To: Design
Subject: Kick-off, 15U four-post mobile open frame rack

Installers, repair benches and small studios need a rack for servers, switches and audio gear that they can build themselves, set to the depth of their equipment and roll to another room. We want a four-post open frame rack on wheels, without doors or panels. It is the first of a family of heights on one footprint. Plan on 4,000 a year.

**Equipment**
- 15U to EIA-310, 19 inch: hole columns 465.1 mm apart, opening at least 450 mm, panels 482.6 mm wide.
- 9.5 mm square holes for M6 cage nuts, which grip sheet of 1.7 to 2.7 mm.
- Mounting depth from 620 to 900 mm at least, in steps of 30 mm or less. Overall depth may exceed the set mounting depth by 120 mm at most.
- Upright power strips hang outside on buttons 7U apart, with 20 mm heads and 9 mm necks.

**Loads**
- 544 kg standing, spread evenly over the posts; 300 kg rolling on smooth indoor floors.
- A 250 N push at the top from any side must not loosen or bend it.
- In use it must not roll, and it must stand level where the floor is out by 5 mm.

**Size and handling**
- It passes a 700 mm doorway and stands under a 950 mm worktop.
- 30 kg at most, empty.
- It ships flat, with no loose piece over 850 mm long or 150 mm wide, and goes together with ordinary spanners.

**Safety:** all frame metal is bonded to the building's earth through an M6 ring terminal.

**Cost:** €80 at the works, boxed.

We have laser and turret cutting, press brakes, presses with a toolroom, tube bending, machining, the usual welding processes and a powder line. Outside suppliers cover castings, mouldings, extrusions, plating, wheels and fasteners.

The designer's answer:

**What the frame has to carry**

1. **Standing.** 544 kg × 9.81 / 4 = 1.33 kN a post.

2. **Rolling.** I count on three of the four wheels, as is usual: (300 + 25.5) / 3 = 109 kg each. I buy casters rated at 150 kg. An uneven floor may put nearly everything on two diagonal wheels, 163 kg each, so the full rolling load is for smooth floors only.

3. **Pushing.** 250 N in the middle of one side of the top is about 62.5 N a post.
   - Front to back, the beams hold both post ends. The lower corner sees 62.5 N × (351 + 108) mm = 29 Nm.
   - Sideways, I treat the top joint as a hinge. The lower corner sees 62.5 N × 720 mm = 45 Nm.

**Changing depth without wasting floor**

4. **Telescoping side beams.** Posts that slide along fixed rails would be simpler. The rails would still be about 900 mm long at a 620 mm setting, which breaks the 120 mm limit on extra depth. Telescoping beams keep the excess at 98 mm at every setting.

5. **Three pieces a beam.** Two nested pieces would save 16 bolts, but their ends would differ, and so would the front and rear corners. I use two equal outer sleeves, 64 × 25 × 293.4 mm, on one centre section 558.8 mm long. One corner section then fits all eight places, which serves the cost target.

6. **Bolts at one-inch steps.** Each end has ten settings, giving 558.8 to 1,016 mm. Setting front and rear one index apart gives the odd inches. Four M8 bolts lock each end from index 1 to 9, and the lap at full depth is still 50.8 mm. At index 0 only two bolts fit, but that 22 inch setting lies below the required range. A latch would be quicker, but it would leave play and cost more.

**Posts built around the cage nut**

7. **2 mm DC01 sheet.** The cage nuts rule out 1.5 and 3 mm in the post. Mass rules out 3 mm in the beams and top brackets: they weigh about 9.6 kg in 2 mm, so 3 mm would add 4.8 kg and bring the rack to 30.3 kg.

8. **One open folded section.** A tube with a welded mounting angle needs long welds and traps pretreatment liquid. I fold a return lip, a 50 mm side, a 50 mm face, a step and a mounting flange set back 16 mm. Two posts around a 451 mm opening make a 600 mm frame. The steps stand 500 mm apart, so a 482.6 mm panel passes.

9. **Direct load is small.** At the post's foot, 1,334 N / 158 mm² = 8 MPa. Bending at the corners matters more.

**Corners that stay square without braces**

10. **Bolted, not welded.** Welded end frames would be stiffer but 600 mm wide, against 150 mm allowed for packing. Each sleeve has a folded end wall with two M8 rivet nuts 36 mm apart. Bolts enter from outside through the post's face.
    - Front to back, 29 Nm / 36 mm = 0.8 kN a bolt.
    - Sideways, 45 Nm / 36 mm = 1.25 kN a bolt, across it.
    - At 22 Nm a bolt clamps with about 22 / (0.2 × 0.008) = 13.8 kN, so friction at 0.15 holds about 2 kN.
    - Pushed sideways at one end of the rack, the two posts there may take 125 N each. That makes 2.5 kN a bolt, and the joint may slip. The share of the studs and the other posts has to be worked out before release; if it is too small, the sleeve and the base bracket's outer wall must be taller and the bolts further apart.

11. **A stud in the post's side.** An M6 stud clamps the sleeve's web to the post, so that racking also passes through the sheets in their plane. It is part of the earth path too.

12. **Cross members.** A 3 mm hat-shaped base bracket of S355MC takes both lower corner bolts at each end. A lighter top bracket takes one. Side stiffness therefore comes mainly from the base.

**Rolling, then standing still**

13. **Plate casters under the posts.** Outriggers would steady the rack, but 600 + 2 × 63.5 = 727 mm will not pass the door. The casters are 73 mm high with 50 mm wheels. Casters 130 mm high, with the upper beams above the top unit, would leave about 7 mm under the worktop once raised. I put the upper beams beside the top unit instead.

14. **Levelling feet, not brakes.** A brake stops rolling but does not level. M12 feet lift the wheels by up to 12 mm. Their threads sit low in the base bracket, on a welded 6 mm plate. Threads in the crown would send the raised stems into the first unit; here they end 3.4 mm below it. The pads clear the turning wheels by just under 2 mm.

15. **Load path to the feet.** The feet stand 89 mm inboard of the corner bolts. 1.33 kN × 89 mm = 118 Nm, which gives about 13 MPa in the hat across the foot hole. Beside the post, where the crown is cut away, the outer wall alone takes 1.33 kN × 31.5 mm = 42 Nm, about 25 MPa over its 58.5 × 3 mm. The peak at the notch under this load is still to be calculated.

**Earth**

16. **M6 weld nut in each base bracket.** Toothed washers, serrated nuts and masked pads carry the bond through the powder coat to every frame piece.

**Making the pieces**

- **Posts, centre sections, top brackets:** turret punch and press brake. Post length and hole count change across the family without a new die.
- **Corner sections:** 32,000 a year pay for a progressive die. The flanges follow on the brake, because finished lips would lock a channel onto a die's form steel. The end wall is TIG welded to the flanges and ground flush.
- **Base brackets:** the hat is too narrow and deep for a brake punch. A progressive die makes it from pickled S355MC, shared by all heights.
- **Foot plates:** pierced and cropped from S235 strip, then welded in.
- **Coating:** black powder after nuts, studs and plates are fitted, with threads and earth pads masked. Sliding sections have 1 mm of play bare, and at least 0.6 mm after four coats of up to 0.1 mm, out of which the folding tolerances must come.
- **Bought:** casters, feet, M8 × 20 bolts, M6 screws, washers, nuts, rivet nuts, studs and wall ties.

**Assembly by the buyer**

1. Slide two sleeves onto each centre section and fit eight bolts with toothed washers.
2. Hang two beams on the studs of two posts and fit the M6 nuts. Repeat for the other side.
3. Set both sides on one base bracket, and bring the other up from below.
4. Lay on the top brackets and fit the corner bolts.
5. Square the frame and tighten all M8 bolts.
6. Fit each caster with three screws from above and a short one from below, where the beam covers the hole.
7. Screw in the feet with their lock nuts, then connect the earth lead.
8. Level the rack. Where it needs the wall ties, fit them to the rear top bracket and screw them to the wall.

**Check against the brief**

| Target | Verdict |
|---|---|
| EIA-310, 15U, cage nuts | Met: 45 holes a post, 9.5 mm square once coated, columns 465.1 mm, opening 451 mm before coating |
| Depth 620 to 900 mm, steps | Met: 558.8 to 1,016 mm in 25.4 mm steps |
| Extra depth 120 mm | Met: 98 mm, or 117 mm out to the wall when tied |
| Power strips | Met: keyholes 22 and 10 mm wide, 7U apart |
| 544 kg standing | To be tested, once the notch's peak is known; simple stresses of 8 MPa in the post and 25 MPa in the base bracket stay below yields of about 140 and 355 MPa |
| 300 kg rolling | Caster rating met on smooth floors; base bracket's yield is 1.5 times its estimated peak; frame to be tested |
| 250 N push | Missed with under 86 kg of equipment, or with more if it hangs at the front, unless anchored: it tips. Strength to be tested, also near a corner, where one post can take more than 62.5 N and the corner bolts may slip (2.5 kN against 2 kN), and sideways at the front with only the rear tied |
| No rolling, floor out by 5 mm | Met: 12 mm of lift |
| 700 mm door | Met: about 630 mm with the wheels swivelled to their widest |
| 950 mm worktop | Met: 844 mm, or 856 mm fully raised |
| 30 kg | Met: 25.5 kg |
| Packing | Met: longest piece 767.5 mm, widest 105 mm |
| Ordinary spanners | Met: hexagons of 10, 13 and 18 mm |
| Earth bond | To be tested |
| €80 | Not costed yet, which must be done before release; served by the common corner section, the shared base die and plain bolts |

**Trade-offs and open points**

- The notch beside the base bracket's tongue is the weak spot. I estimate a local peak of about 240 MPa at 300 kg rolling, where DC01 may yield. Full load belongs on the feet. But 300 kg must roll too, so the base bracket is made of S355MC, whose yield of at least 355 MPa is 355 / 240 = 1.5 times that peak. It costs somewhat more and springs back further in the die.
- A heavy unit on slides can tip an empty rack. At 22 inches, 30 kg tips it once its centre is 25.5 × 276 / 30 = 235 mm ahead of the front feet. For such use the casters and feet come off and the rack is anchored through their holes. To keep its wheels, each rack comes with two rigid wall ties for the outer holes of the rear top bracket, 450 mm apart. An M6 screw holds each one and is undone with a spanner before the rack rolls; the ties stay on the wall. They reach 75 mm from the holes, which is 19 mm past the base bracket. A 250 N push sideways at the front, at full depth, pulls one tie with up to 250 × 1,027 / 450 = 571 N. A 60 kg unit with its centre 500 mm ahead of the front feet adds 60 × 9.81 × 500 / 844 / 2 = 174 N, which makes 745 N. I buy ties rated at 1 kN in pull and 250 N sideways. The wall and its screws must hold as much, and more than 60 kg out on slides needs the anchored rack. The ties take a share of the €80.
- Pushed sideways at the top, the empty rack tips on its feet at about 25.5 × 9.81 × 196 / 844 = 58 N. It takes the 250 N push only with equipment in it, or anchored. Unanchored and fully raised, that means at least 250 × 856 / (9.81 × 196) - 25.5 = 86 kg of equipment, centred in the frame. Shallow gear on the front posts lets it tip forwards sooner: at 22 inches, with the gear's centre 125 mm behind the front feet, it takes (250 × 856 / 9.81 - 25.5 × 276) / 125 = 118 kg. With less, the ties must hold it; as they leave the front free to twist, the tied frame has to be tested too. This miss stays open: I have yet to ask the brief's author whether the rack may depend on ties, anchors or a minimum load.
- Bolt heads make the frame 608 mm wide, so racks cannot stand at 600 mm pitch.
- Changing depth means removing 16 bolts, or 32 if both ends move.

The model that follows shows the rack ready to roll, so the wall ties are not drawn.

design.py (build123d, millimetres) builds the pieces and their assembly, and ends with product, the parts list, where each made piece names the folder of its shop programs. Its other words: bodies: what moves as one, the first standing still; joins: how the copies of a body hold; joints: a tree, each at 0 in the pose drawn; stops: copies that meet at the end of a range; rolls: how it runs on the floor; order: each copy with the way it comes from, and how far; show: about six seconds of the product at work; set: formed after fitting; along: threaded on before the wire is fixed; carries: the load of its use; yearly: how many are made in a year; spec: the ratings, loads, sizes and flows of such a product.

FILE: design.py
"""Four-post mobile open frame rack, 15U, with telescoping side beams."""
from build123d import *


# Sheet
T, BASE_T = 2, 3                            # cold-rolled steel; thicker, hot-rolled S355MC in the base brackets
R, BASE_R = 1.5, 3                          # inside radius of their bends
BEND, BASE_BEND = R + T, BASE_R + BASE_T
RELIEF = T                                  # slit beside a flange that ends inside the blank
PAST = T / 2                                # cut-outs reach this far past a bend
GAP = 0.5                                   # between folded edges and faces that must not bind
CORNER = 3                                  # radius on the brackets' free corners and in the root of their notches; chamfer on the sleeve's end wall
M6_HOLE, M8_HOLE = 7, 9

# Mounting face: EIA-310 rack 19, with square holes for M6 cage nuts
UNITS, U = 15, 44.45
U_HOLES = (6.35, U / 2, U - 6.35)
SQUARE, COLUMNS, OPENING = 9.65, 465.1, 451     # the squares are 9.5 once coated
FIRST_U = 141                               # above the floor

# Frame
WIDTH, HEIGHT, CASTER_H = 600, 844, 73
STEP, INDEX, LAST_INDEX = 25.4, 8, 9        # each end of a beam is set in inch steps, from index 0
DEPTH = (22 + 2 * INDEX) * STEP             # between the mounting flanges: 22 to 40 inches
SETBACK = 16                                # mounting flange behind the post's face
FACE_Y = DEPTH / 2 + SETBACK
WEB_X = WIDTH / 2 - T                       # the beams lie against the sides of the posts
NUT_IN, BOLT_ROWS = 13, 36                  # corner bolts: from the beam's outside, and apart
BOLT_IN = T + NUT_IN

# Earth bond: a flush stud at each end of a post is clamped to the sleeve's web, which also stiffens the corner. From the sleeves,
# the M8 bolts and their toothed washers lead on to the base brackets with their earth nuts, the top brackets and the centre sections
STUD_Y, STUD_L = 31, 12                     # behind the post's face
BARE_D = 14                                 # pads masked from the powder, under bond nuts, the brackets' washers and earth leads

# Corner section: the outer sleeve of a beam
SLEEVE_W, SLEEVE_H, SLEEVE_LIP = 25, 64, 12
SLEEVE_L = FACE_Y - T - INDEX * STEP
WINDOWS, WINDOW_W, WINDOW_H = 9, 12, 17
WINDOW_Y = [SLEEVE_L - (i + 0.5) * STEP for i in range(WINDOWS)]
LOCK_ROWS = 34
WALL_W, WALL_H = 30, SLEEVE_H - 2 * (T + GAP)                       # folded end wall; its free edge is 1.5 d from the nuts
LIP_X, LIP_Y = SLEEVE_W - BEND - PAST, T + GAP                      # the lips are cut back to let it pass
NECK = SLEEVE_H - 2 * (BEND + PAST)
FLANGE_HOLE = 11                            # in the lower beams it clears a collar of the base bracket
COATS = 0.3                                 # powder between that bracket's wall, the post and the end wall
BEAM_Z = (CASTER_H + BASE_T + SLEEVE_H / 2, HEIGHT - T - SLEEVE_H / 2)
BOLT_Z = [z + s * BOLT_ROWS / 2 for z in BEAM_Z for s in (-1, 1)]

# Centre section. Four bolts fit each end from index 1 to 9; at 0 it fills the sleeve, and one pair holds it
PLAY = 1                                    # in the sleeve, before coating
CENTRE_W, CENTRE_H, CENTRE_LIP = SLEEVE_W - 2 * T - PLAY, SLEEVE_H - 2 * T - PLAY, 10
CENTRE_L = 2 * (LAST_INDEX + 2) * STEP      # it laps two steps at the last index
NUT_Y = [(LAST_INDEX + 0.5 + i) * STEP for i in (-1, 0, 1)]         # the outer pair serves the last index
LOCK_Y = [y for y in NUT_Y if y > INDEX * STEP][:2]                 # the nuts in use
SLOT_W, SLOT_L = 16, STEP                   # each end is forked to pass the bond nut
TICK_Y = [(i + 0.5) * STEP for i in range(LAST_INDEX + 1)]          # index marks, read in the first window; their numbers are printed
TICK_L, TICK_W, TICK_DEPTH = 10, 1, 0.2

# Post
POST_W, POST_D, POST_LIP = 50, 50, 25
POST_Z = CASTER_H                           # its end stands on the caster plate
POST_L = HEIGHT - BEND - POST_Z
SQUARE_Z = [FIRST_U - POST_Z + u * U + z for u in range(UNITS) for z in U_HOLES]
KEY_D, KEY_W, KEY_DROP = 22, 10, 17         # keyholes, 7U apart, for the buttons of an upright power strip
KEY_Z = [314 + i * 7 * U for i in range(2)]
HOOK_D, HOOK_DROP, HOOK_CROSS, HOOK_SQUARE = 4.5, 44, 15, 25        # holes for the screw of a cable hook
HOOK_HOLES = [(0, 0), (HOOK_CROSS, 0), (-HOOK_CROSS, 0), (0, HOOK_CROSS), (0, -HOOK_CROSS),
              *[(a * HOOK_SQUARE / 2, b * HOOK_SQUARE / 2) for a in (-1, 1) for b in (-1, 1)]]
FACE_X = WIDTH / 2 - POST_W + BEND + PAST   # inner edge of the face where the mounting flange is cut back

# Top bracket
TOP_W, TOP_H, TOP_LIP = 46, 33, 12
TOP_HOLES, TOP_PITCH, TOP_HOLE_Y = 4, 150, 25
TOP_LIP_X = WIDTH / 2 - POST_W - PAST       # the lip runs between the posts

# Base bracket. Without the casters, the holes in its brims take floor anchors
HAT_W, HAT_H, BRIM = 45, 66, 30
HAT_Y = FACE_Y + BASE_T - HAT_W / 2
CROWN_X = WEB_X - SLEEVE_W - PAST           # crown and inner wall end beside the sleeve
TONGUE_Y = HAT_W / 2 + BASE_R + CORNER      # the inner brim runs on under the sleeve
COLLAR_H = 1.5                              # drawn from that tongue and tapped M6, for a caster screw from below
CROWN_GAP, SLIT_X = 9, FACE_X - PAST        # the post's face passes between outer wall and crown
SLIT_Z = HAT_H - BASE_BEND - BASE_T / 2     # foot of the relief there
FOOT_X, FOOT_HOLE = 196, 16
EARTH_Z, EARTH_HOLE = 17, 8                 # DIN 929 M6 weld nut, for the ring terminal of an earth lead

# Foot plate: it bridges the hat low down, so that the foot reaches the floor and loads the walls
BRIDGE_W, BRIDGE_T, BRIDGE_Z = 40, 6, CASTER_H + 9
BRIDGE_PLAY = 0.2                           # between the walls; a jig holds it in line with the crown's hole for welding
BRIDGE_L = HAT_W - 2 * BASE_T - BRIDGE_PLAY
BRIDGE_HOLE = 14.8                          # for a DIN 929 M12 weld nut

# The post's mounting flange runs between the brackets, its lip between the beams
RAIL_SPAN = (HAT_H + GAP, HEIGHT - TOP_H - GAP - POST_Z)
LIP_SPAN = (BASE_T + SLEEVE_H + GAP, HEIGHT - T - SLEEVE_H - GAP - POST_Z)

# Caster: 2 inch low-profile swivel, plate holes 1 3/4 x 3 inch
PLATE_W, PLATE_L, PLATE_T, PLATE_R = 63.5, 92, 2.5, 6
PLATE_HOLES = (44.5, 76)
CASTER_X = WIDTH / 2 - BOLT_IN - PLATE_HOLES[0] / 2
FLANGE_HOLE_Y = HAT_W / 2 - BASE_T - T - COATS + PLATE_HOLES[1] / 2
BRIM_HOLES = [(CASTER_X + a * PLATE_HOLES[0] / 2, b * PLATE_HOLES[1] / 2) for a in (-1, 1) for b in (-1, 1)]     # the last is the collar
WHEEL_D, WHEEL_W, WHEEL_R, TRAIL, AXLE_D = 50, 42, 3, 24, 6
FORK_W, FORK_TOP, FORK_CROWN, FORK_FRONT, FORK_NOSE = 48, 59, 7, 30, 9
RACE_D, KINGPIN_D, KINGPIN_HEAD, RUN = 44, 12, 18, 0.2

# Fasteners. The M8 bolts are tightened to 22 Nm, the M6 screws and nuts to 7 Nm.
BOLT_D, BOLT_PITCH, BOLT_L, BOLT_HEAD = 8, 1.25, 20, 5.3            # ISO 4017, length
WASHER_T, SMALL_WASHER_T = 0.8, 0.7                                 # toothed, DIN 6798 A for M8 and M6, drawn pressed flat
SCREW_D, SCREW_L, SHORT_L = 6, 16, 8                                # the short screw ends within the sleeve's flange
NUT_D, NUT_HEAD, NUT_BULGE, NUT_L = 11, 12, 14, 12                  # countersunk M8 rivet nut as set
FLANGE_NUT_H, FLANGE_D, FLANGE_T, LOCK_H = 6, 14.2, 1.2, 10.8       # DIN 6923 and ISO 4032
EARTH_NUT_H, EARTH_PILOT, FOOT_NUT_H, FOOT_PILOT = 4.25, 0.75, 8.6, 1.4     # DIN 929 bodies and pilots

# Levelling foot, M12 x 1.75. Its pad passes outside the sweep of the wheel; screwed home, its stem ends below the crown's top
PAD_D, PAD_H, PAD_R = 25, 13, 1.5
STEM_D, STEM_PITCH, STEM_L, STEM_FLATS, STEM_HEX = 12, 1.75, 75, 18, 10
FOOT_UP = BRIDGE_Z - FOOT_NUT_H - LOCK_H - STEM_HEX - PAD_H
LIFT = 12                                   # how far the feet can lift the wheels

LOW = (Align.CENTER, Align.CENTER, Align.MIN)
HIGH = (Align.CENTER, Align.CENTER, Align.MAX)


def channel(w, h, lip):
    """A lipped channel in x and z, with the outside of its web on x = 0."""
    x, z = T / 2 - w, (h - T) / 2
    return [(x, lip - h / 2), (x, -z), (-T / 2, -z), (-T / 2, z), (x, z), (x, h / 2 - lip)]


# The line through the middle of each folded section
SLEEVE_LINE = channel(SLEEVE_W, SLEEVE_H, SLEEVE_LIP)
WALL_LINE = [(-T / 2, BEND + PAST), (-T / 2, T / 2), (-WALL_W, T / 2)]
CENTRE_LINE = channel(CENTRE_W, CENTRE_H, CENTRE_LIP)
POST_LINE = [(-POST_LIP, POST_D - T / 2), (-T / 2, POST_D - T / 2), (-T / 2, T / 2), (T / 2 - POST_W, T / 2),
             (T / 2 - POST_W, SETBACK + T / 2), ((OPENING - WIDTH) / 2, SETBACK + T / 2)]
TOP_LINE = [(TOP_W, -T / 2), (T / 2, -T / 2), (T / 2, T / 2 - TOP_H), (TOP_LIP, T / 2 - TOP_H)]
HALF_HAT = [((HAT_W - BASE_T) / 2, HAT_H - BASE_T / 2), ((HAT_W - BASE_T) / 2, BASE_T / 2), (HAT_W / 2 + BRIM, BASE_T / 2)]
HAT_LINE = [(-y, z) for y, z in reversed(HALF_HAT)] + HALF_HAT


def folded(plane, line, t=T, r=R):
    """The section of a sheet that is bent along a line through its middle."""
    with BuildSketch(plane) as section:
        with BuildLine():
            FilletPolyline(line, radius=r + t / 2)
        trace(line_width=t)
    return section.sketch


def tab(x, y, z, mode=Mode.ADD):
    """Adds a box between two values on each axis to the part in hand."""
    with Locations((min(x), min(y), min(z))):
        Box(*[abs(b - a) for a, b in (x, y, z)], align=Align.MIN, mode=mode)


def notch(x, y, z):
    tab(x, y, z, Mode.SUBTRACT)


def seat(point, way):
    """The place of a fastener whose z points out of the work."""
    return Plane(point, (1, 0, 0) if way[2] else (0, 0, 1), way).location


def make_right_post():
    """Origin: the outer corner of its lower end; the face looks to -y."""
    with BuildPart() as post:
        extrude(folded(Plane.XY, POST_LINE), POST_L, dir=(0, 0, 1))
        for end, rail_end, lip_end in zip((0, POST_L), RAIL_SPAN, LIP_SPAN):
            notch((FACE_X - WIDTH / 2, -WIDTH), (0, POST_D), (end, rail_end))
            notch((0, -POST_W), (POST_D - BEND - PAST, POST_D), (end, lip_end))
        with BuildSketch(Plane.XZ):
            with Locations([((COLUMNS - WIDTH) / 2, z) for z in SQUARE_Z]):
                Rectangle(SQUARE, SQUARE)
            with Locations([(-BOLT_IN, z - POST_Z) for z in BOLT_Z]):
                Circle(M8_HOLE / 2)
        extrude(amount=-SETBACK - T, mode=Mode.SUBTRACT)
        with BuildSketch(Plane.YZ):
            with Locations([(POST_D / 2, z) for z in KEY_Z]):
                Circle(KEY_D / 2)
                with Locations((0, -KEY_DROP / 2)):
                    SlotCenterToCenter(KEY_DROP, KEY_W, rotation=90)
                with Locations([(a, b - HOOK_DROP) for a, b in HOOK_HOLES]):
                    Circle(HOOK_D / 2)
            with Locations([(STUD_Y, z - POST_Z) for z in BEAM_Z]):
                Circle(SCREW_D / 2)
        extrude(amount=-T, mode=Mode.SUBTRACT)
    return post.part


def make_left_post():
    return mirror(make_right_post(), Plane.YZ)


def make_corner_section():
    """Origin: the middle of the corner between web and end wall; it runs to +y."""
    # The end wall is TIG welded to both flanges from outside, 16 long, and ground flush; the beads are not drawn
    with BuildPart() as sleeve:
        extrude(folded(Plane.XZ, SLEEVE_LINE), SLEEVE_L, dir=(0, 1, 0))
        notch((0, -BEND - PAST), (0, BEND + PAST), (-SLEEVE_H, SLEEVE_H))
        notch((-LIP_X, -SLEEVE_W), (0, LIP_Y), (-SLEEVE_H, SLEEVE_H))
        extrude(folded(Plane.XY, WALL_LINE), NECK / 2, both=True)
        tab((-BEND - PAST, -WALL_W), (0, T), (-WALL_H / 2, WALL_H / 2))
        chamfer(sleeve.edges().filter_by(Axis.Y).group_by(Axis.X)[0], CORNER)
        with BuildSketch(Plane.YZ):
            with Locations([(y, 0) for y in WINDOW_Y]):
                Rectangle(WINDOW_W, WINDOW_H)
                with GridLocations(0, LOCK_ROWS, 1, 2):
                    Circle(M8_HOLE / 2)
            with Locations((STUD_Y - T, 0)):
                Circle(M6_HOLE / 2)
        extrude(amount=-T, mode=Mode.SUBTRACT)
        with Locations((-NUT_IN, FLANGE_HOLE_Y)):
            Hole(FLANGE_HOLE / 2)
        with Locations(Plane.XZ), Locations((-NUT_IN, 0)), GridLocations(0, BOLT_ROWS, 1, 2):
            CounterSinkHole(NUT_D / 2, NUT_HEAD / 2, T, 90)
    return sleeve.part


def make_centre_section():
    """Origin: the middle of the web's outside."""
    with BuildPart() as centre:
        extrude(folded(Plane.XZ, CENTRE_LINE), CENTRE_L / 2, dir=(0, 1, 0))
        with Locations(Plane.YZ), Locations([(y, 0) for y in NUT_Y]), GridLocations(0, LOCK_ROWS, 1, 2):
            CounterSinkHole(NUT_D / 2, NUT_HEAD / 2, T, 90)
        with BuildSketch(Plane.YZ), Locations((CENTRE_L / 2, 0)):
            SlotOverall(2 * SLOT_L, SLOT_W)
        extrude(amount=-T, mode=Mode.SUBTRACT)
        with BuildSketch(Plane.YZ), Locations([(y, 0) for y in TICK_Y]):
            Rectangle(TICK_W, TICK_L)
        extrude(amount=-TICK_DEPTH, mode=Mode.SUBTRACT)
        mirror(about=Plane.XZ)
    return centre.part


def make_top_bracket():
    """Origin: the middle of its upper front edge."""
    with BuildPart() as top:
        extrude(folded(Plane.YZ, TOP_LINE), WIDTH / 2, dir=(1, 0, 0))
        notch((TOP_LIP_X, WIDTH / 2), (0, TOP_LIP), (-TOP_H, BEND + PAST - TOP_H))
        tab((TOP_LIP_X + RELIEF, WIDTH / 2), (0, T), (-TOP_H, -BEND))
        end = top.edges().group_by(Axis.X)[-1]
        fillet([end.sort_by(Axis.Z)[0], end.sort_by(Axis.Y)[-1]], CORNER)
        with Locations(Plane.XZ), Locations((WIDTH / 2 - BOLT_IN, BOLT_Z[-1] - HEIGHT)):
            Hole(M8_HOLE / 2, T)
        mirror(about=Plane.YZ)
        with Locations((0, TOP_HOLE_Y)), GridLocations(TOP_PITCH, 0, TOP_HOLES, 1):
            Hole(M6_HOLE / 2, T)
    return top.part


def make_base_bracket():
    """Origin: the middle of its underside; the wall that takes the corner bolts is at -y."""
    outer = -HAT_W / 2
    with BuildPart() as base:
        extrude(folded(Plane.YZ, HAT_LINE, BASE_T, BASE_R), WIDTH / 2, dir=(1, 0, 0))
        tips = base.edges().filter_by(Axis.Z).group_by(Axis.X)[-1].sort_by(Axis.Y)
        fillet([tips[0], tips[-1]], CORNER)
        notch((CROWN_X, WIDTH / 2), (outer + CROWN_GAP, TONGUE_Y), (0, HAT_H))
        fillet(base.edges().filter_by(Axis.Z).sort_by_distance((CROWN_X, TONGUE_Y, 0))[0], CORNER)
        notch((SLIT_X, WIDTH / 2), (outer, outer + CROWN_GAP), (SLIT_Z, HAT_H))
        tab((SLIT_X + BASE_T, WIDTH / 2), (outer, outer + BASE_T), (SLIT_Z, HAT_H))
        with Locations(Plane.XZ.offset(-outer)), Locations([(WIDTH / 2 - BOLT_IN, z - CASTER_H) for z in BOLT_Z[:2]]):
            Hole(M8_HOLE / 2, BASE_T)
        with Locations(BRIM_HOLES[:3]):
            Hole(M6_HOLE / 2)
        with Locations(BRIM_HOLES[3]):
            Cylinder((SCREW_D + BASE_T) / 2, BASE_T + COLLAR_H, align=LOW)
            Hole(SCREW_D / 2)
        with Locations((FOOT_X, 0)):
            Hole(FOOT_HOLE / 2)
        mirror(about=Plane.YZ)
        with Locations(Plane.XZ.offset(outer)), Locations((0, EARTH_Z)):
            Hole(EARTH_HOLE / 2, BASE_T)
    return base.part


def make_foot_plate():
    """Origin: the middle of its underside."""
    with BuildPart() as bridge:
        Box(BRIDGE_W, BRIDGE_L, BRIDGE_T, align=LOW)
        Hole(BRIDGE_HOLE / 2)
    return bridge.part


# Bought parts. The three pieces of the caster share an origin: the swivel axis on the floor.
# Its ball races and the crown of its pressed fork are drawn solid

def make_caster_plate():
    with BuildPart() as plate:
        with BuildSketch(Plane.XY.offset(CASTER_H)):
            RectangleRounded(PLATE_W, PLATE_L, PLATE_R)
            with GridLocations(*PLATE_HOLES, 2, 2):
                Circle(M6_HOLE / 2, mode=Mode.SUBTRACT)
        extrude(amount=-PLATE_T)
        with Locations((0, 0, FORK_TOP)):
            Cylinder(RACE_D / 2, CASTER_H - FORK_TOP, align=LOW)
            Cylinder(KINGPIN_D / 2, FORK_CROWN + RUN, align=HIGH)
        with Locations((0, 0, FORK_TOP - FORK_CROWN - RUN)):
            Cylinder(KINGPIN_HEAD / 2, PLATE_T, align=HIGH)
    return plate.part


def make_caster_fork():
    """The wheel trails to -y."""
    with BuildPart() as fork:
        with BuildSketch(Plane.YZ):
            with Locations((-TRAIL, WHEEL_D / 2)):
                Circle(FORK_NOSE)
            with Locations((-FORK_FRONT, FORK_TOP)):
                Rectangle(RACE_D / 2 + FORK_FRONT, FORK_CROWN, align=(Align.MIN, Align.MAX))
            make_hull()
        extrude(amount=FORK_W / 2, both=True)
        fillet(fork.edges().filter_by(Axis.Y).group_by(Axis.Z)[-1], PLATE_T)
        with Locations((0, 0, FORK_TOP - FORK_CROWN)):
            Box(FORK_W - 2 * PLATE_T, PLATE_L, FORK_TOP, align=HIGH, mode=Mode.SUBTRACT)
            Hole((KINGPIN_D + RUN) / 2, FORK_CROWN)
        with Locations(Plane.YZ), Locations((-TRAIL, WHEEL_D / 2)):
            Cylinder(AXLE_D / 2, FORK_W + PLATE_T)
    return fork.part


def make_caster_wheel():
    with BuildPart() as wheel:
        with Locations(Plane.YZ), Locations((-TRAIL, WHEEL_D / 2)):
            Cylinder(WHEEL_D / 2, WHEEL_W)
            fillet(wheel.edges().filter_by(GeomType.CIRCLE), WHEEL_R)
            Hole((AXLE_D + RUN) / 2)
    return wheel.part


def make_foot():
    # Steel stem and plastic pad are drawn as one
    with BuildPart() as foot:
        Cylinder(PAD_D / 2, PAD_H, align=LOW)
        fillet(foot.edges().filter_by(GeomType.CIRCLE), PAD_R)
        with BuildSketch(Plane.XY.offset(PAD_H)):
            RegularPolygon(STEM_FLATS / 2, 6, major_radius=False)
        extrude(amount=STEM_HEX)
        Cylinder(STEM_D / 2, PAD_H + STEM_HEX + STEM_L, align=LOW)
        chamfer(foot.edges().sort_by(Axis.Z)[-1], STEM_PITCH / 2)
    return foot.part


def make_rivet_nut():
    """As set: the head flush with z = 0, the bulge behind the sheet."""
    bore, shank, head, bulge = BOLT_D / 2, NUT_D / 2, NUT_HEAD / 2, NUT_BULGE / 2
    with BuildPart() as nut:
        with BuildSketch(Plane.XZ):
            Polygon((bore, 0), (bore, -NUT_L), (shank, -NUT_L), (shank, -2 * T), (bulge, -1.5 * T), (bulge, -T), (shank, -T),
                    (shank, shank - head), (head, 0), align=None)
        revolve(axis=Axis.Z)
    return nut.part


def hexagon(flats, height):
    """A screw's head or a nut's body, with its corners turned off."""
    with BuildPart() as body:
        with BuildSketch():
            RegularPolygon(flats / 2, 6, major_radius=False)
        extrude(amount=height)
        Cone(flats / 2 + 2 * height, flats / 2, height, align=LOW, mode=Mode.INTERSECT)
    return body.part


def make_bolt(d, length, flats, head):
    with BuildPart() as bolt:
        Cylinder(d / 2, length, align=HIGH)
        chamfer(bolt.edges().sort_by(Axis.Z)[0], d / 12)
        add(hexagon(flats, head))
    return bolt.part


def make_stud():
    """Origin: the middle of its head, which is pressed flush into the sheet."""
    with BuildPart() as stud:
        Cylinder(SCREW_D / 2, STUD_L, align=LOW)
        chamfer(stud.edges().sort_by(Axis.Z)[-1], SCREW_D / 10)
    return stud.part


def make_nut(d, height, flats, flange=0, pilot=0, pilot_h=0):
    with BuildPart() as nut:
        add(hexagon(flats, height))
        if flange:
            Cylinder(flange / 2, FLANGE_T, align=LOW)
        if pilot:
            Cylinder(pilot / 2, pilot_h, align=HIGH)
        Hole(d / 2)
    return nut.part


def make_washer(bore, d, t):
    with BuildPart() as washer:
        Cylinder(d / 2, t, align=LOW)
        Hole(bore / 2)
    return washer.part

# Places. end: -1 front, 1 rear; side: -1 left, 1 right
TURNS = [Rot(0, 0, 0), Rot(0, 0, 180)]
BEAMS = [(side, z) for z in BEAM_Z for side in (-1, 1)]
CORNERS = [(end, side, z) for end in (-1, 1) for side, z in BEAMS]
LEGS = [(end, side) for end in (-1, 1) for side in (-1, 1)]
NUTS, LOCKS = ([(side, end * y, z + s * LOCK_ROWS / 2) for end, side, z in CORNERS for y in columns for s in (-1, 1)]
               for columns in (NUT_Y, LOCK_Y))
TIES = [(end, side * (WIDTH / 2 - BOLT_IN), z + s * BOLT_ROWS / 2) for end, side, z in CORNERS for s in (-1, 1)]
SCREWS = [[(side * x, end * (HAT_Y - y)) for x, y in BRIM_HOLES] for end, side in LEGS]
POSTS = ["Left post-1", "Right post-1", "Right post-2", "Left post-2"]      # in the order of the legs

if __name__ == "__main__":
    left_post, right_post, top, base = make_left_post(), make_right_post(), make_top_bracket(), make_base_bracket()
    sleeve, centre, rivet_nut = make_corner_section(), make_centre_section(), make_rivet_nut()
    plate, fork, wheel = make_caster_plate(), make_caster_fork(), make_caster_wheel()
    foot, bridge, stud = make_foot(), make_foot_plate(), make_stud()
    bolt = make_bolt(BOLT_D, BOLT_L, flats=13, head=BOLT_HEAD)

    screw, short_screw = (make_bolt(SCREW_D, length, flats=10, head=4) for length in (SCREW_L, SHORT_L))
    washer, small_washer = make_washer(bore=8.4, d=15, t=WASHER_T), make_washer(bore=6.4, d=11, t=SMALL_WASHER_T)
    flange_nut = make_nut(SCREW_D, FLANGE_NUT_H, flats=10, flange=FLANGE_D)
    earth_nut = make_nut(SCREW_D, EARTH_NUT_H, flats=11, pilot=EARTH_HOLE - RUN / 2, pilot_h=EARTH_PILOT)
    foot_nut = make_nut(STEM_D, FOOT_NUT_H, flats=19, pilot=BRIDGE_HOLE - RUN / 2, pilot_h=FOOT_PILOT)
    lock_nut = make_nut(STEM_D, LOCK_H, flats=18)

    on_washer, on_small_washer = Pos(0, 0, WASHER_T), Pos(0, 0, SMALL_WASHER_T)
    sleeves = [Plane((side * WEB_X, end * (FACE_Y - T), z), (side, 0, 0), (0, 0, -end * side)).location for end, side, z in CORNERS]
    locks = [seat((side * WEB_X, y, z), (side, 0, 0)) for side, y, z in LOCKS]
    bracket = dict(zip(BOLT_Z, (BASE_T, BASE_T, 0, T)))
    ties = [seat((x, end * (FACE_Y + bracket[z]), z), (0, end, 0)) for end, x, z in TIES]
    studs = [seat((side * WIDTH / 2, end * (FACE_Y - STUD_Y), z), (-side, 0, 0)) for end, side in LEGS for z in BEAM_Z]
    above = [[Pos(x, y, CASTER_H + BASE_T) for x, y in four[:3]] for four in SCREWS]
    below = [[seat((x, y, CASTER_H - PLATE_T), (0, 0, -1)) for x, y in four] for four in SCREWS]
    casters = [Pos(side * CASTER_X, end * HAT_Y) * TURNS[end > 0] for end, side in LEGS]
    feet = [Pos(side * FOOT_X, end * HAT_Y) for end, side in LEGS]

    assembly = Compound(children=[
        *[turn * Pos(-WIDTH / 2, -FACE_Y, POST_Z) * left_post for turn in TURNS],  # Left post
        *[turn * Pos(WIDTH / 2, -FACE_Y, POST_Z) * right_post for turn in TURNS],  # Right post
        *[turn * Pos(0, -HAT_Y, CASTER_H) * base for turn in TURNS],  # Base bracket
        *[turn * Pos(0, -FACE_Y - T, HEIGHT) * top for turn in TURNS],  # Top bracket
        *[place * sleeve for place in sleeves],  # Corner section
        *[Pos(side * (WEB_X - T), 0, z) * TURNS[side < 0] * centre for side, z in BEAMS],  # Centre section
        *[seat((side * (WEB_X - T), y, z), (side, 0, 0)) * rivet_nut for side, y, z in NUTS],  # Beam nut
        *[place * washer for place in locks],  # Beam washer
        *[place * on_washer * bolt for place in locks],  # Beam bolt
        *[seat((x, end * (FACE_Y - T), z), (0, end, 0)) * rivet_nut for end, x, z in TIES],  # Corner nut
        *[place * washer for place in ties],  # Corner washer
        *[place * on_washer * bolt for place in ties],  # Corner bolt
        *[place * stud for place in studs],  # Bond stud
        *[place * Pos(0, 0, 2 * T) * flange_nut for place in studs],  # Bond nut
        *[turn * seat((0, HAT_W / 2 - BASE_T - HAT_Y, CASTER_H + EARTH_Z), (0, -1, 0)) * earth_nut for turn in TURNS],  # Earth nut
        *[place * plate for place in casters],  # Caster plate
        *[place * fork for place in casters],  # Caster fork
        *[place * wheel for place in casters],  # Caster wheel
        *[place * small_washer for three, four in zip(above, below) for place in (*three, four[3])],  # Caster washer
        *[place * on_small_washer * screw for three in above for place in three],  # Caster screw
        *[place * flange_nut for four in below for place in four[:3]],  # Caster nut
        *[four[3] * on_small_washer * short_screw for four in below],  # Short screw
        *[place * Pos(0, 0, BRIDGE_Z) * bridge for place in feet],  # Foot plate
        *[place * seat((0, 0, BRIDGE_Z), (0, 0, -1)) * foot_nut for place in feet],  # Foot nut
        *[place * Pos(0, 0, FOOT_UP) * foot for place in feet],  # Foot
        *[place * seat((0, 0, BRIDGE_Z - FOOT_NUT_H), (0, 0, -1)) * lock_nut for place in feet],  # Lock nut
    ])

UP, DOWN, FRONT, REAR = [0, 0, 1], [0, 0, -1], [0, -1, 0], [0, 1, 0]
RATED_KG, PUSH = 544, 250                   # on its feet (300 kg rolling), and newtons by hand at the top; anchor or tie it for heavy units on slides
BOLT_TURN = 360 * (BOLT_L + 5) / BOLT_PITCH
FLOOR_TURN, FOOT_TURN = (360 * drop / STEM_PITCH for drop in (FOOT_UP, FOOT_UP + LIFT))
SLIDE_OUT, SLIDE_IN = INDEX * STEP - CENTRE_L / 2, FACE_Y - STUD_Y - FLANGE_D / 2 - (CENTRE_L / 2 - SLOT_L)
BOLTS_OUT = {f"bolt {n + 1}": BOLT_TURN for n in range(len(LOCKS))}
BLACK_POWDER, CASTER = "#2b2b2b paint", "swivel plate caster 50 x 42, 150 kg"


def copies(piece, first, count=1):
    """Names of copies that follow one another; first counts from 0."""
    return [f"{piece}-{first + i + 1}" for i in range(count)]


def end_frame(e):
    """All that is bolted fast to the front (0) or rear (1) posts."""
    counts = {"Left post": 1, "Right post": 1, "Base bracket": 1, "Top bracket": 1, "Earth nut": 1, "Foot plate": 2, "Foot nut": 2,
              "Corner section": 4, "Corner nut": 8, "Corner washer": 8, "Corner bolt": 8, "Bond stud": 4, "Bond nut": 4,
              "Caster plate": 2, "Caster washer": 8, "Caster screw": 6, "Caster nut": 6, "Short screw": 2}
    return [name for piece, n in counts.items() for name in copies(piece, e * n, n)]


def each_leg(joint, value):
    return {f"{joint} {n + 1}": value for n in range(len(LEGS))}


def put(names, way, travel):
    return {"put": names, "from": way, "travel": travel}


def black(name):
    return {"bought": name, "finish": "blackened steel"}


def toothed(size):
    return {**black(f"toothed lock washer DIN 6798 A {size}"), "material": "spring steel"}


def threaded(name, d, pitch, start, end, male=False, finish="blackened steel"):
    return {"bought": name, "material": "steel", "finish": finish,
            "threads": [{"male": male, "d": d, "pitch": pitch, "from": [0, 0, start], "to": [0, 0, end]}]}


# With the beam bolts out, the centre sections slide in the front sleeves and the rear sleeves on them: from pulled apart
# to the bond nuts, just past index 0. With both ends at 0 the sleeves butt.
# The four centre sections are separate and set alike, and each washer is loose on its bolt; here they move as one
bodies = {"front": end_frame(0), "centres": copies("Centre section", 0, len(BEAMS)) + copies("Beam nut", 0, len(NUTS)),
          "rear": end_frame(1)}
joints = [{"name": name, "type": "slide", "on": on, "moves": moves, "at": [WEB_X, end * INDEX * STEP, BEAM_Z[0]], "axis": FRONT,
           "range": [SLIDE_OUT, SLIDE_IN], "after": BOLTS_OUT, "comes_out": True,
           "holds_by": ["Centre section-1", held]}      # the beam bolts clamp web to web in all four beams; one is named
          for name, on, moves, end, held in (("front depth", "front", "centres", -1, "Corner section-1"),
                                             ("rear depth", "centres", "rear", 1, "Corner section-5"))]
for n, (side, y, z) in enumerate(LOCKS, 1):
    bodies[f"bolt {n}"] = [f"Beam bolt-{n}", f"Beam washer-{n}"]
    joints.append({"name": f"bolt {n}", "type": "screw", "on": "centres", "moves": f"bolt {n}", "at": [side * WEB_X, y, z],
                   "axis": [side, 0, 0], "pitch": BOLT_PITCH, "range": [0, BOLT_TURN], "comes_out": True})
# Past FLOOR_TURN a foot lifts the rack. Its range ends with the nut fully engaged; screwed on, it comes out
for n, (end, side) in enumerate(LEGS, 1):
    frame, x, y = "front" if end < 0 else "rear", side * CASTER_X, end * HAT_Y
    stem = {"type": "screw", "at": [side * FOOT_X, y, BRIDGE_Z], "axis": DOWN, "pitch": STEM_PITCH}
    bodies |= {f"fork {n}": [f"Caster fork-{n}"], f"wheel {n}": [f"Caster wheel-{n}"], f"foot {n}": [f"Foot-{n}"], f"lock {n}": [f"Lock nut-{n}"]}
    joints += [{"name": f"swivel {n}", "type": "hinge", "on": frame, "moves": f"fork {n}", "at": [x, y, FORK_TOP], "axis": UP},
               {"name": f"wheel {n}", "type": "hinge", "on": f"fork {n}", "moves": f"wheel {n}",
                "at": [x, y + end * TRAIL, WHEEL_D / 2], "axis": [1, 0, 0]},
               {"name": f"foot {n}", "on": frame, "moves": f"foot {n}", **stem, "range": [0, FOOT_TURN],
                "holds_by": [f"Lock nut-{n}", f"Foot nut-{n}"]},
               {"name": f"lock {n}", "on": f"foot {n}", "moves": f"lock {n}", **stem, "range": [-FOOT_TURN, 0],
                "after": {f"foot {n}": FOOT_TURN}}]

joins = [*[[f"Beam nut-{n + 1}", f"Centre section-{n // 6 % 4 + 1}", "stake"] for n in range(len(NUTS))],      # upset behind the sheet
         *[[name, post, "press"] for n, post in enumerate(POSTS) for name in copies("Bond stud", 2 * n, 2)],
         *[[f"Corner nut-{n + 1}", f"Corner section-{n // 2 + 1}", "stake"] for n in range(len(TIES))],
         *[[f"Foot plate-{n + 1}", f"Base bracket-{n // 2 + 1}", "weld"] for n in range(len(LEGS))],    # a fillet to each wall
         *[[f"Foot nut-{n + 1}", f"Foot plate-{n + 1}", "weld"] for n in range(len(LEGS))],             # projection welds
         *[[f"Earth nut-{n}", f"Base bracket-{n}", "weld"] for n in (1, 2)]]

# The factory fits nuts and studs. The user builds the beams, the two sides and the frame, tightens all, and fits casters and feet
order = [{"group": f"bridge {n + 1}", "steps": [{"put": copies("Foot plate", n)}, put(copies("Foot nut", n), DOWN, 10)]} for n in range(len(LEGS))]
order += [{"group": f"base {e + 1}", "steps": [{"put": copies("Base bracket", e)}, put(copies("Earth nut", e), way, 10),
                                               *[put([f"@bridge {2 * e + n}"], DOWN, 30) for n in (1, 2)]]} for e, way in enumerate((FRONT, REAR))]
order += [{"group": f"sleeve {c + 1}", "steps": [{"put": copies("Corner section", c)}, put(copies("Corner nut", 2 * c, 2), [0, end, 0], 20)]}
          for c, (end, _, _) in enumerate(CORNERS)]
order += [{"group": f"post {n + 1}", "steps": [{"put": [POSTS[n]]}, put(copies("Bond stud", 2 * n, 2), [side, 0, 0], 20)]}
          for n, (_, side) in enumerate(LEGS)]
for b, (side, _) in enumerate(BEAMS):
    nuts, washers, bolts = (copies(f"Beam {piece}", n * b, n) + copies(f"Beam {piece}", n * (b + 4), n)
                            for piece, n in (("nut", 6), ("washer", 4), ("bolt", 4)))
    order.append({"group": f"beam {b + 1}", "steps": [
        {"put": copies("Centre section", b)}, put(nuts, [side, 0, 0], 20), put([f"@sleeve {b + 1}"], FRONT, 90),
        put([f"@sleeve {b + 5}"], REAR, 90), put(washers, [side, 0, 0], 10), put(bolts, [side, 0, 0], 30)]})
for n, side in enumerate((-1, 1), 1):
    order.append({"group": f"side {n}", "steps": [
        {"put": [f"@post {n}"]}, *[{"put": [f"@beam {b}"], "path": [[-side * STUD_L, 0, 0], [0, 60, 0]]} for b in (n, n + 2)],
        {"put": [f"@post {n + 2}"], "path": [[side * STUD_L, 0, 0], [0, 60, 0]]},
        put(copies("Bond nut", 2 * n - 2, 2) + copies("Bond nut", 2 * n + 2, 2), [-side, 0, 0], 30)]})
order += [{"put": ["@base 1"]}, put(["@side 1"], UP, 80), put(["@side 2"], UP, 80), put(["@base 2"], DOWN, 80)]
for e, way in enumerate((FRONT, REAR)):
    order += [put(copies("Top bracket", e), way, 60), put(copies("Corner washer", 8 * e, 8), way, 10), put(copies("Corner bolt", 8 * e, 8), way, 30)]
for n in range(len(LEGS)):
    order += [put([f"Caster {piece}-{n + 1}" for piece in ("plate", "fork", "wheel")], DOWN, 30),
              put(copies("Caster washer", 4 * n + 3), DOWN, 10), put(copies("Short screw", n), DOWN, 10),
              put(copies("Caster washer", 4 * n, 3), UP, 10), put(copies("Caster screw", 3 * n, 3), UP, 20), put(copies("Caster nut", 3 * n, 3), DOWN, 10),
              {"group": f"foot {n + 1}", "steps": [{"put": copies("Foot", n)}, put(copies("Lock nut", n), UP, STEM_L)]},
              put([f"@foot {n + 1}"], DOWN, STEM_L)]

# Cage nuts, cable hooks, wall ties and earth leads come loose in the box and are not fitted
product = {
    "name": "Four-post mobile open frame rack, 15U",
    "yearly": 4000,
    "pieces": {
        **{name: {"folder": name.lower().replace(" ", "_"), "material": "steel S355MC" if name == "Base bracket" else "steel DC01", "finish": BLACK_POWDER}
           for name in ("Left post", "Right post", "Base bracket", "Top bracket", "Corner section", "Centre section")},
        "Foot plate": {"folder": "foot_plate", "material": "mild steel S235", "finish": BLACK_POWDER},
        **dict.fromkeys(("Beam bolt", "Corner bolt"), black(f"ISO4017 M8x{BOLT_L}")),
        **dict.fromkeys(("Beam washer", "Corner washer"), toothed("M8")),
        **dict.fromkeys(("Bond nut", "Caster nut"), threaded("serrated flange nut DIN 6923 M6", SCREW_D, 1, 0, FLANGE_NUT_H)),
        # Rivet nuts, studs and weld nuts go into bare steel and are coated with it, their threads masked
        **dict.fromkeys(("Beam nut", "Corner nut"),
                        {**threaded("knurled countersunk rivet nut M8", BOLT_D, BOLT_PITCH, -2 * T, -NUT_L, finish=BLACK_POWDER), "set": True}),
        "Bond stud": {"bought": f"STUD M6x{STUD_L}", "finish": BLACK_POWDER},
        "Earth nut": threaded("weld nut DIN 929 M6", SCREW_D, 1, -EARTH_PILOT, EARTH_NUT_H, finish=BLACK_POWDER),
        "Caster plate": {"bought": CASTER, "material": "steel", "finish": "zinc steel", "grams": 140},
        "Caster fork": {"bought": CASTER, "material": "steel", "finish": "zinc steel", "grams": 100},
        "Caster wheel": {"bought": CASTER, "material": "PA6", "finish": "black plastic", "grams": 90},
        "Caster screw": black(f"ISO4017 M6x{SCREW_L}"),
        "Caster washer": toothed("M6"),
        "Short screw": black(f"ISO4017 M6x{SHORT_L}"),
        "Foot nut": threaded("weld nut DIN 929 M12", STEM_D, STEM_PITCH, -FOOT_PILOT, FOOT_NUT_H, finish=BLACK_POWDER),
        "Foot": {**threaded(f"levelling foot M12 x {STEM_L}, pad {PAD_D}", STEM_D, STEM_PITCH, PAD_H + STEM_HEX,
                            PAD_H + STEM_HEX + STEM_L, male=True), "grams": 90},
        "Lock nut": black("ISO4032 M12"),
    },
    "bodies": bodies, "joins": joins, "joints": joints, "order": order,
    "stops": [{"joint": "front depth", "at": SLIDE_IN, "between": ["Centre section-1", "Bond nut-1"]},
              {"joint": "rear depth", "at": SLIDE_IN, "between": ["Centre section-1", "Bond nut-5"]},
              *[{"joint": f"foot {n}", "at": 0, "between": [f"Lock nut-{n}", f"Foot nut-{n}"]} for n in (1, 2, 3, 4)]],
    "rolls": {"along": [0, 1, 0], "wheels": [[f"wheel {n}", f"Caster wheel-{n}"] for n in (1, 2, 3, 4)]},
    "carries": [{"on": POSTS, "newtons": round(RATED_KG * 9.81)}],
    "show": [{"move": BOLTS_OUT, "seconds": 0.7}, {"move": {"front depth": 5 * STEP, "rear depth": 5 * STEP}, "seconds": 1.4},
             {"move": dict.fromkeys(BOLTS_OUT, 0), "seconds": 0.7}, {"move": {"roll": 300}, "seconds": 1.3},
             {"move": each_leg("swivel", 180), "seconds": 0.8}, {"move": each_leg("foot", FLOOR_TURN), "seconds": 0.8},
             {"move": each_leg("lock", -FLOOR_TURN), "seconds": 0.5}],
    "spec": {"size": [2 * (WEB_X + WASHER_T + BOLT_HEAD), 2 * (FACE_Y + BASE_T + BRIM), HEIGHT],       # over the bolt heads and brims
             "grams": 25500, "rated_kg": RATED_KG,
             "loads": [{"on": "Top bracket-1", "newtons": PUSH, "way": way} for way in (REAR, [1, 0, 0])],
             "mates": [["Left post-1", "rack 19 posts"], ["Earth nut-1", "M6"]]},
}
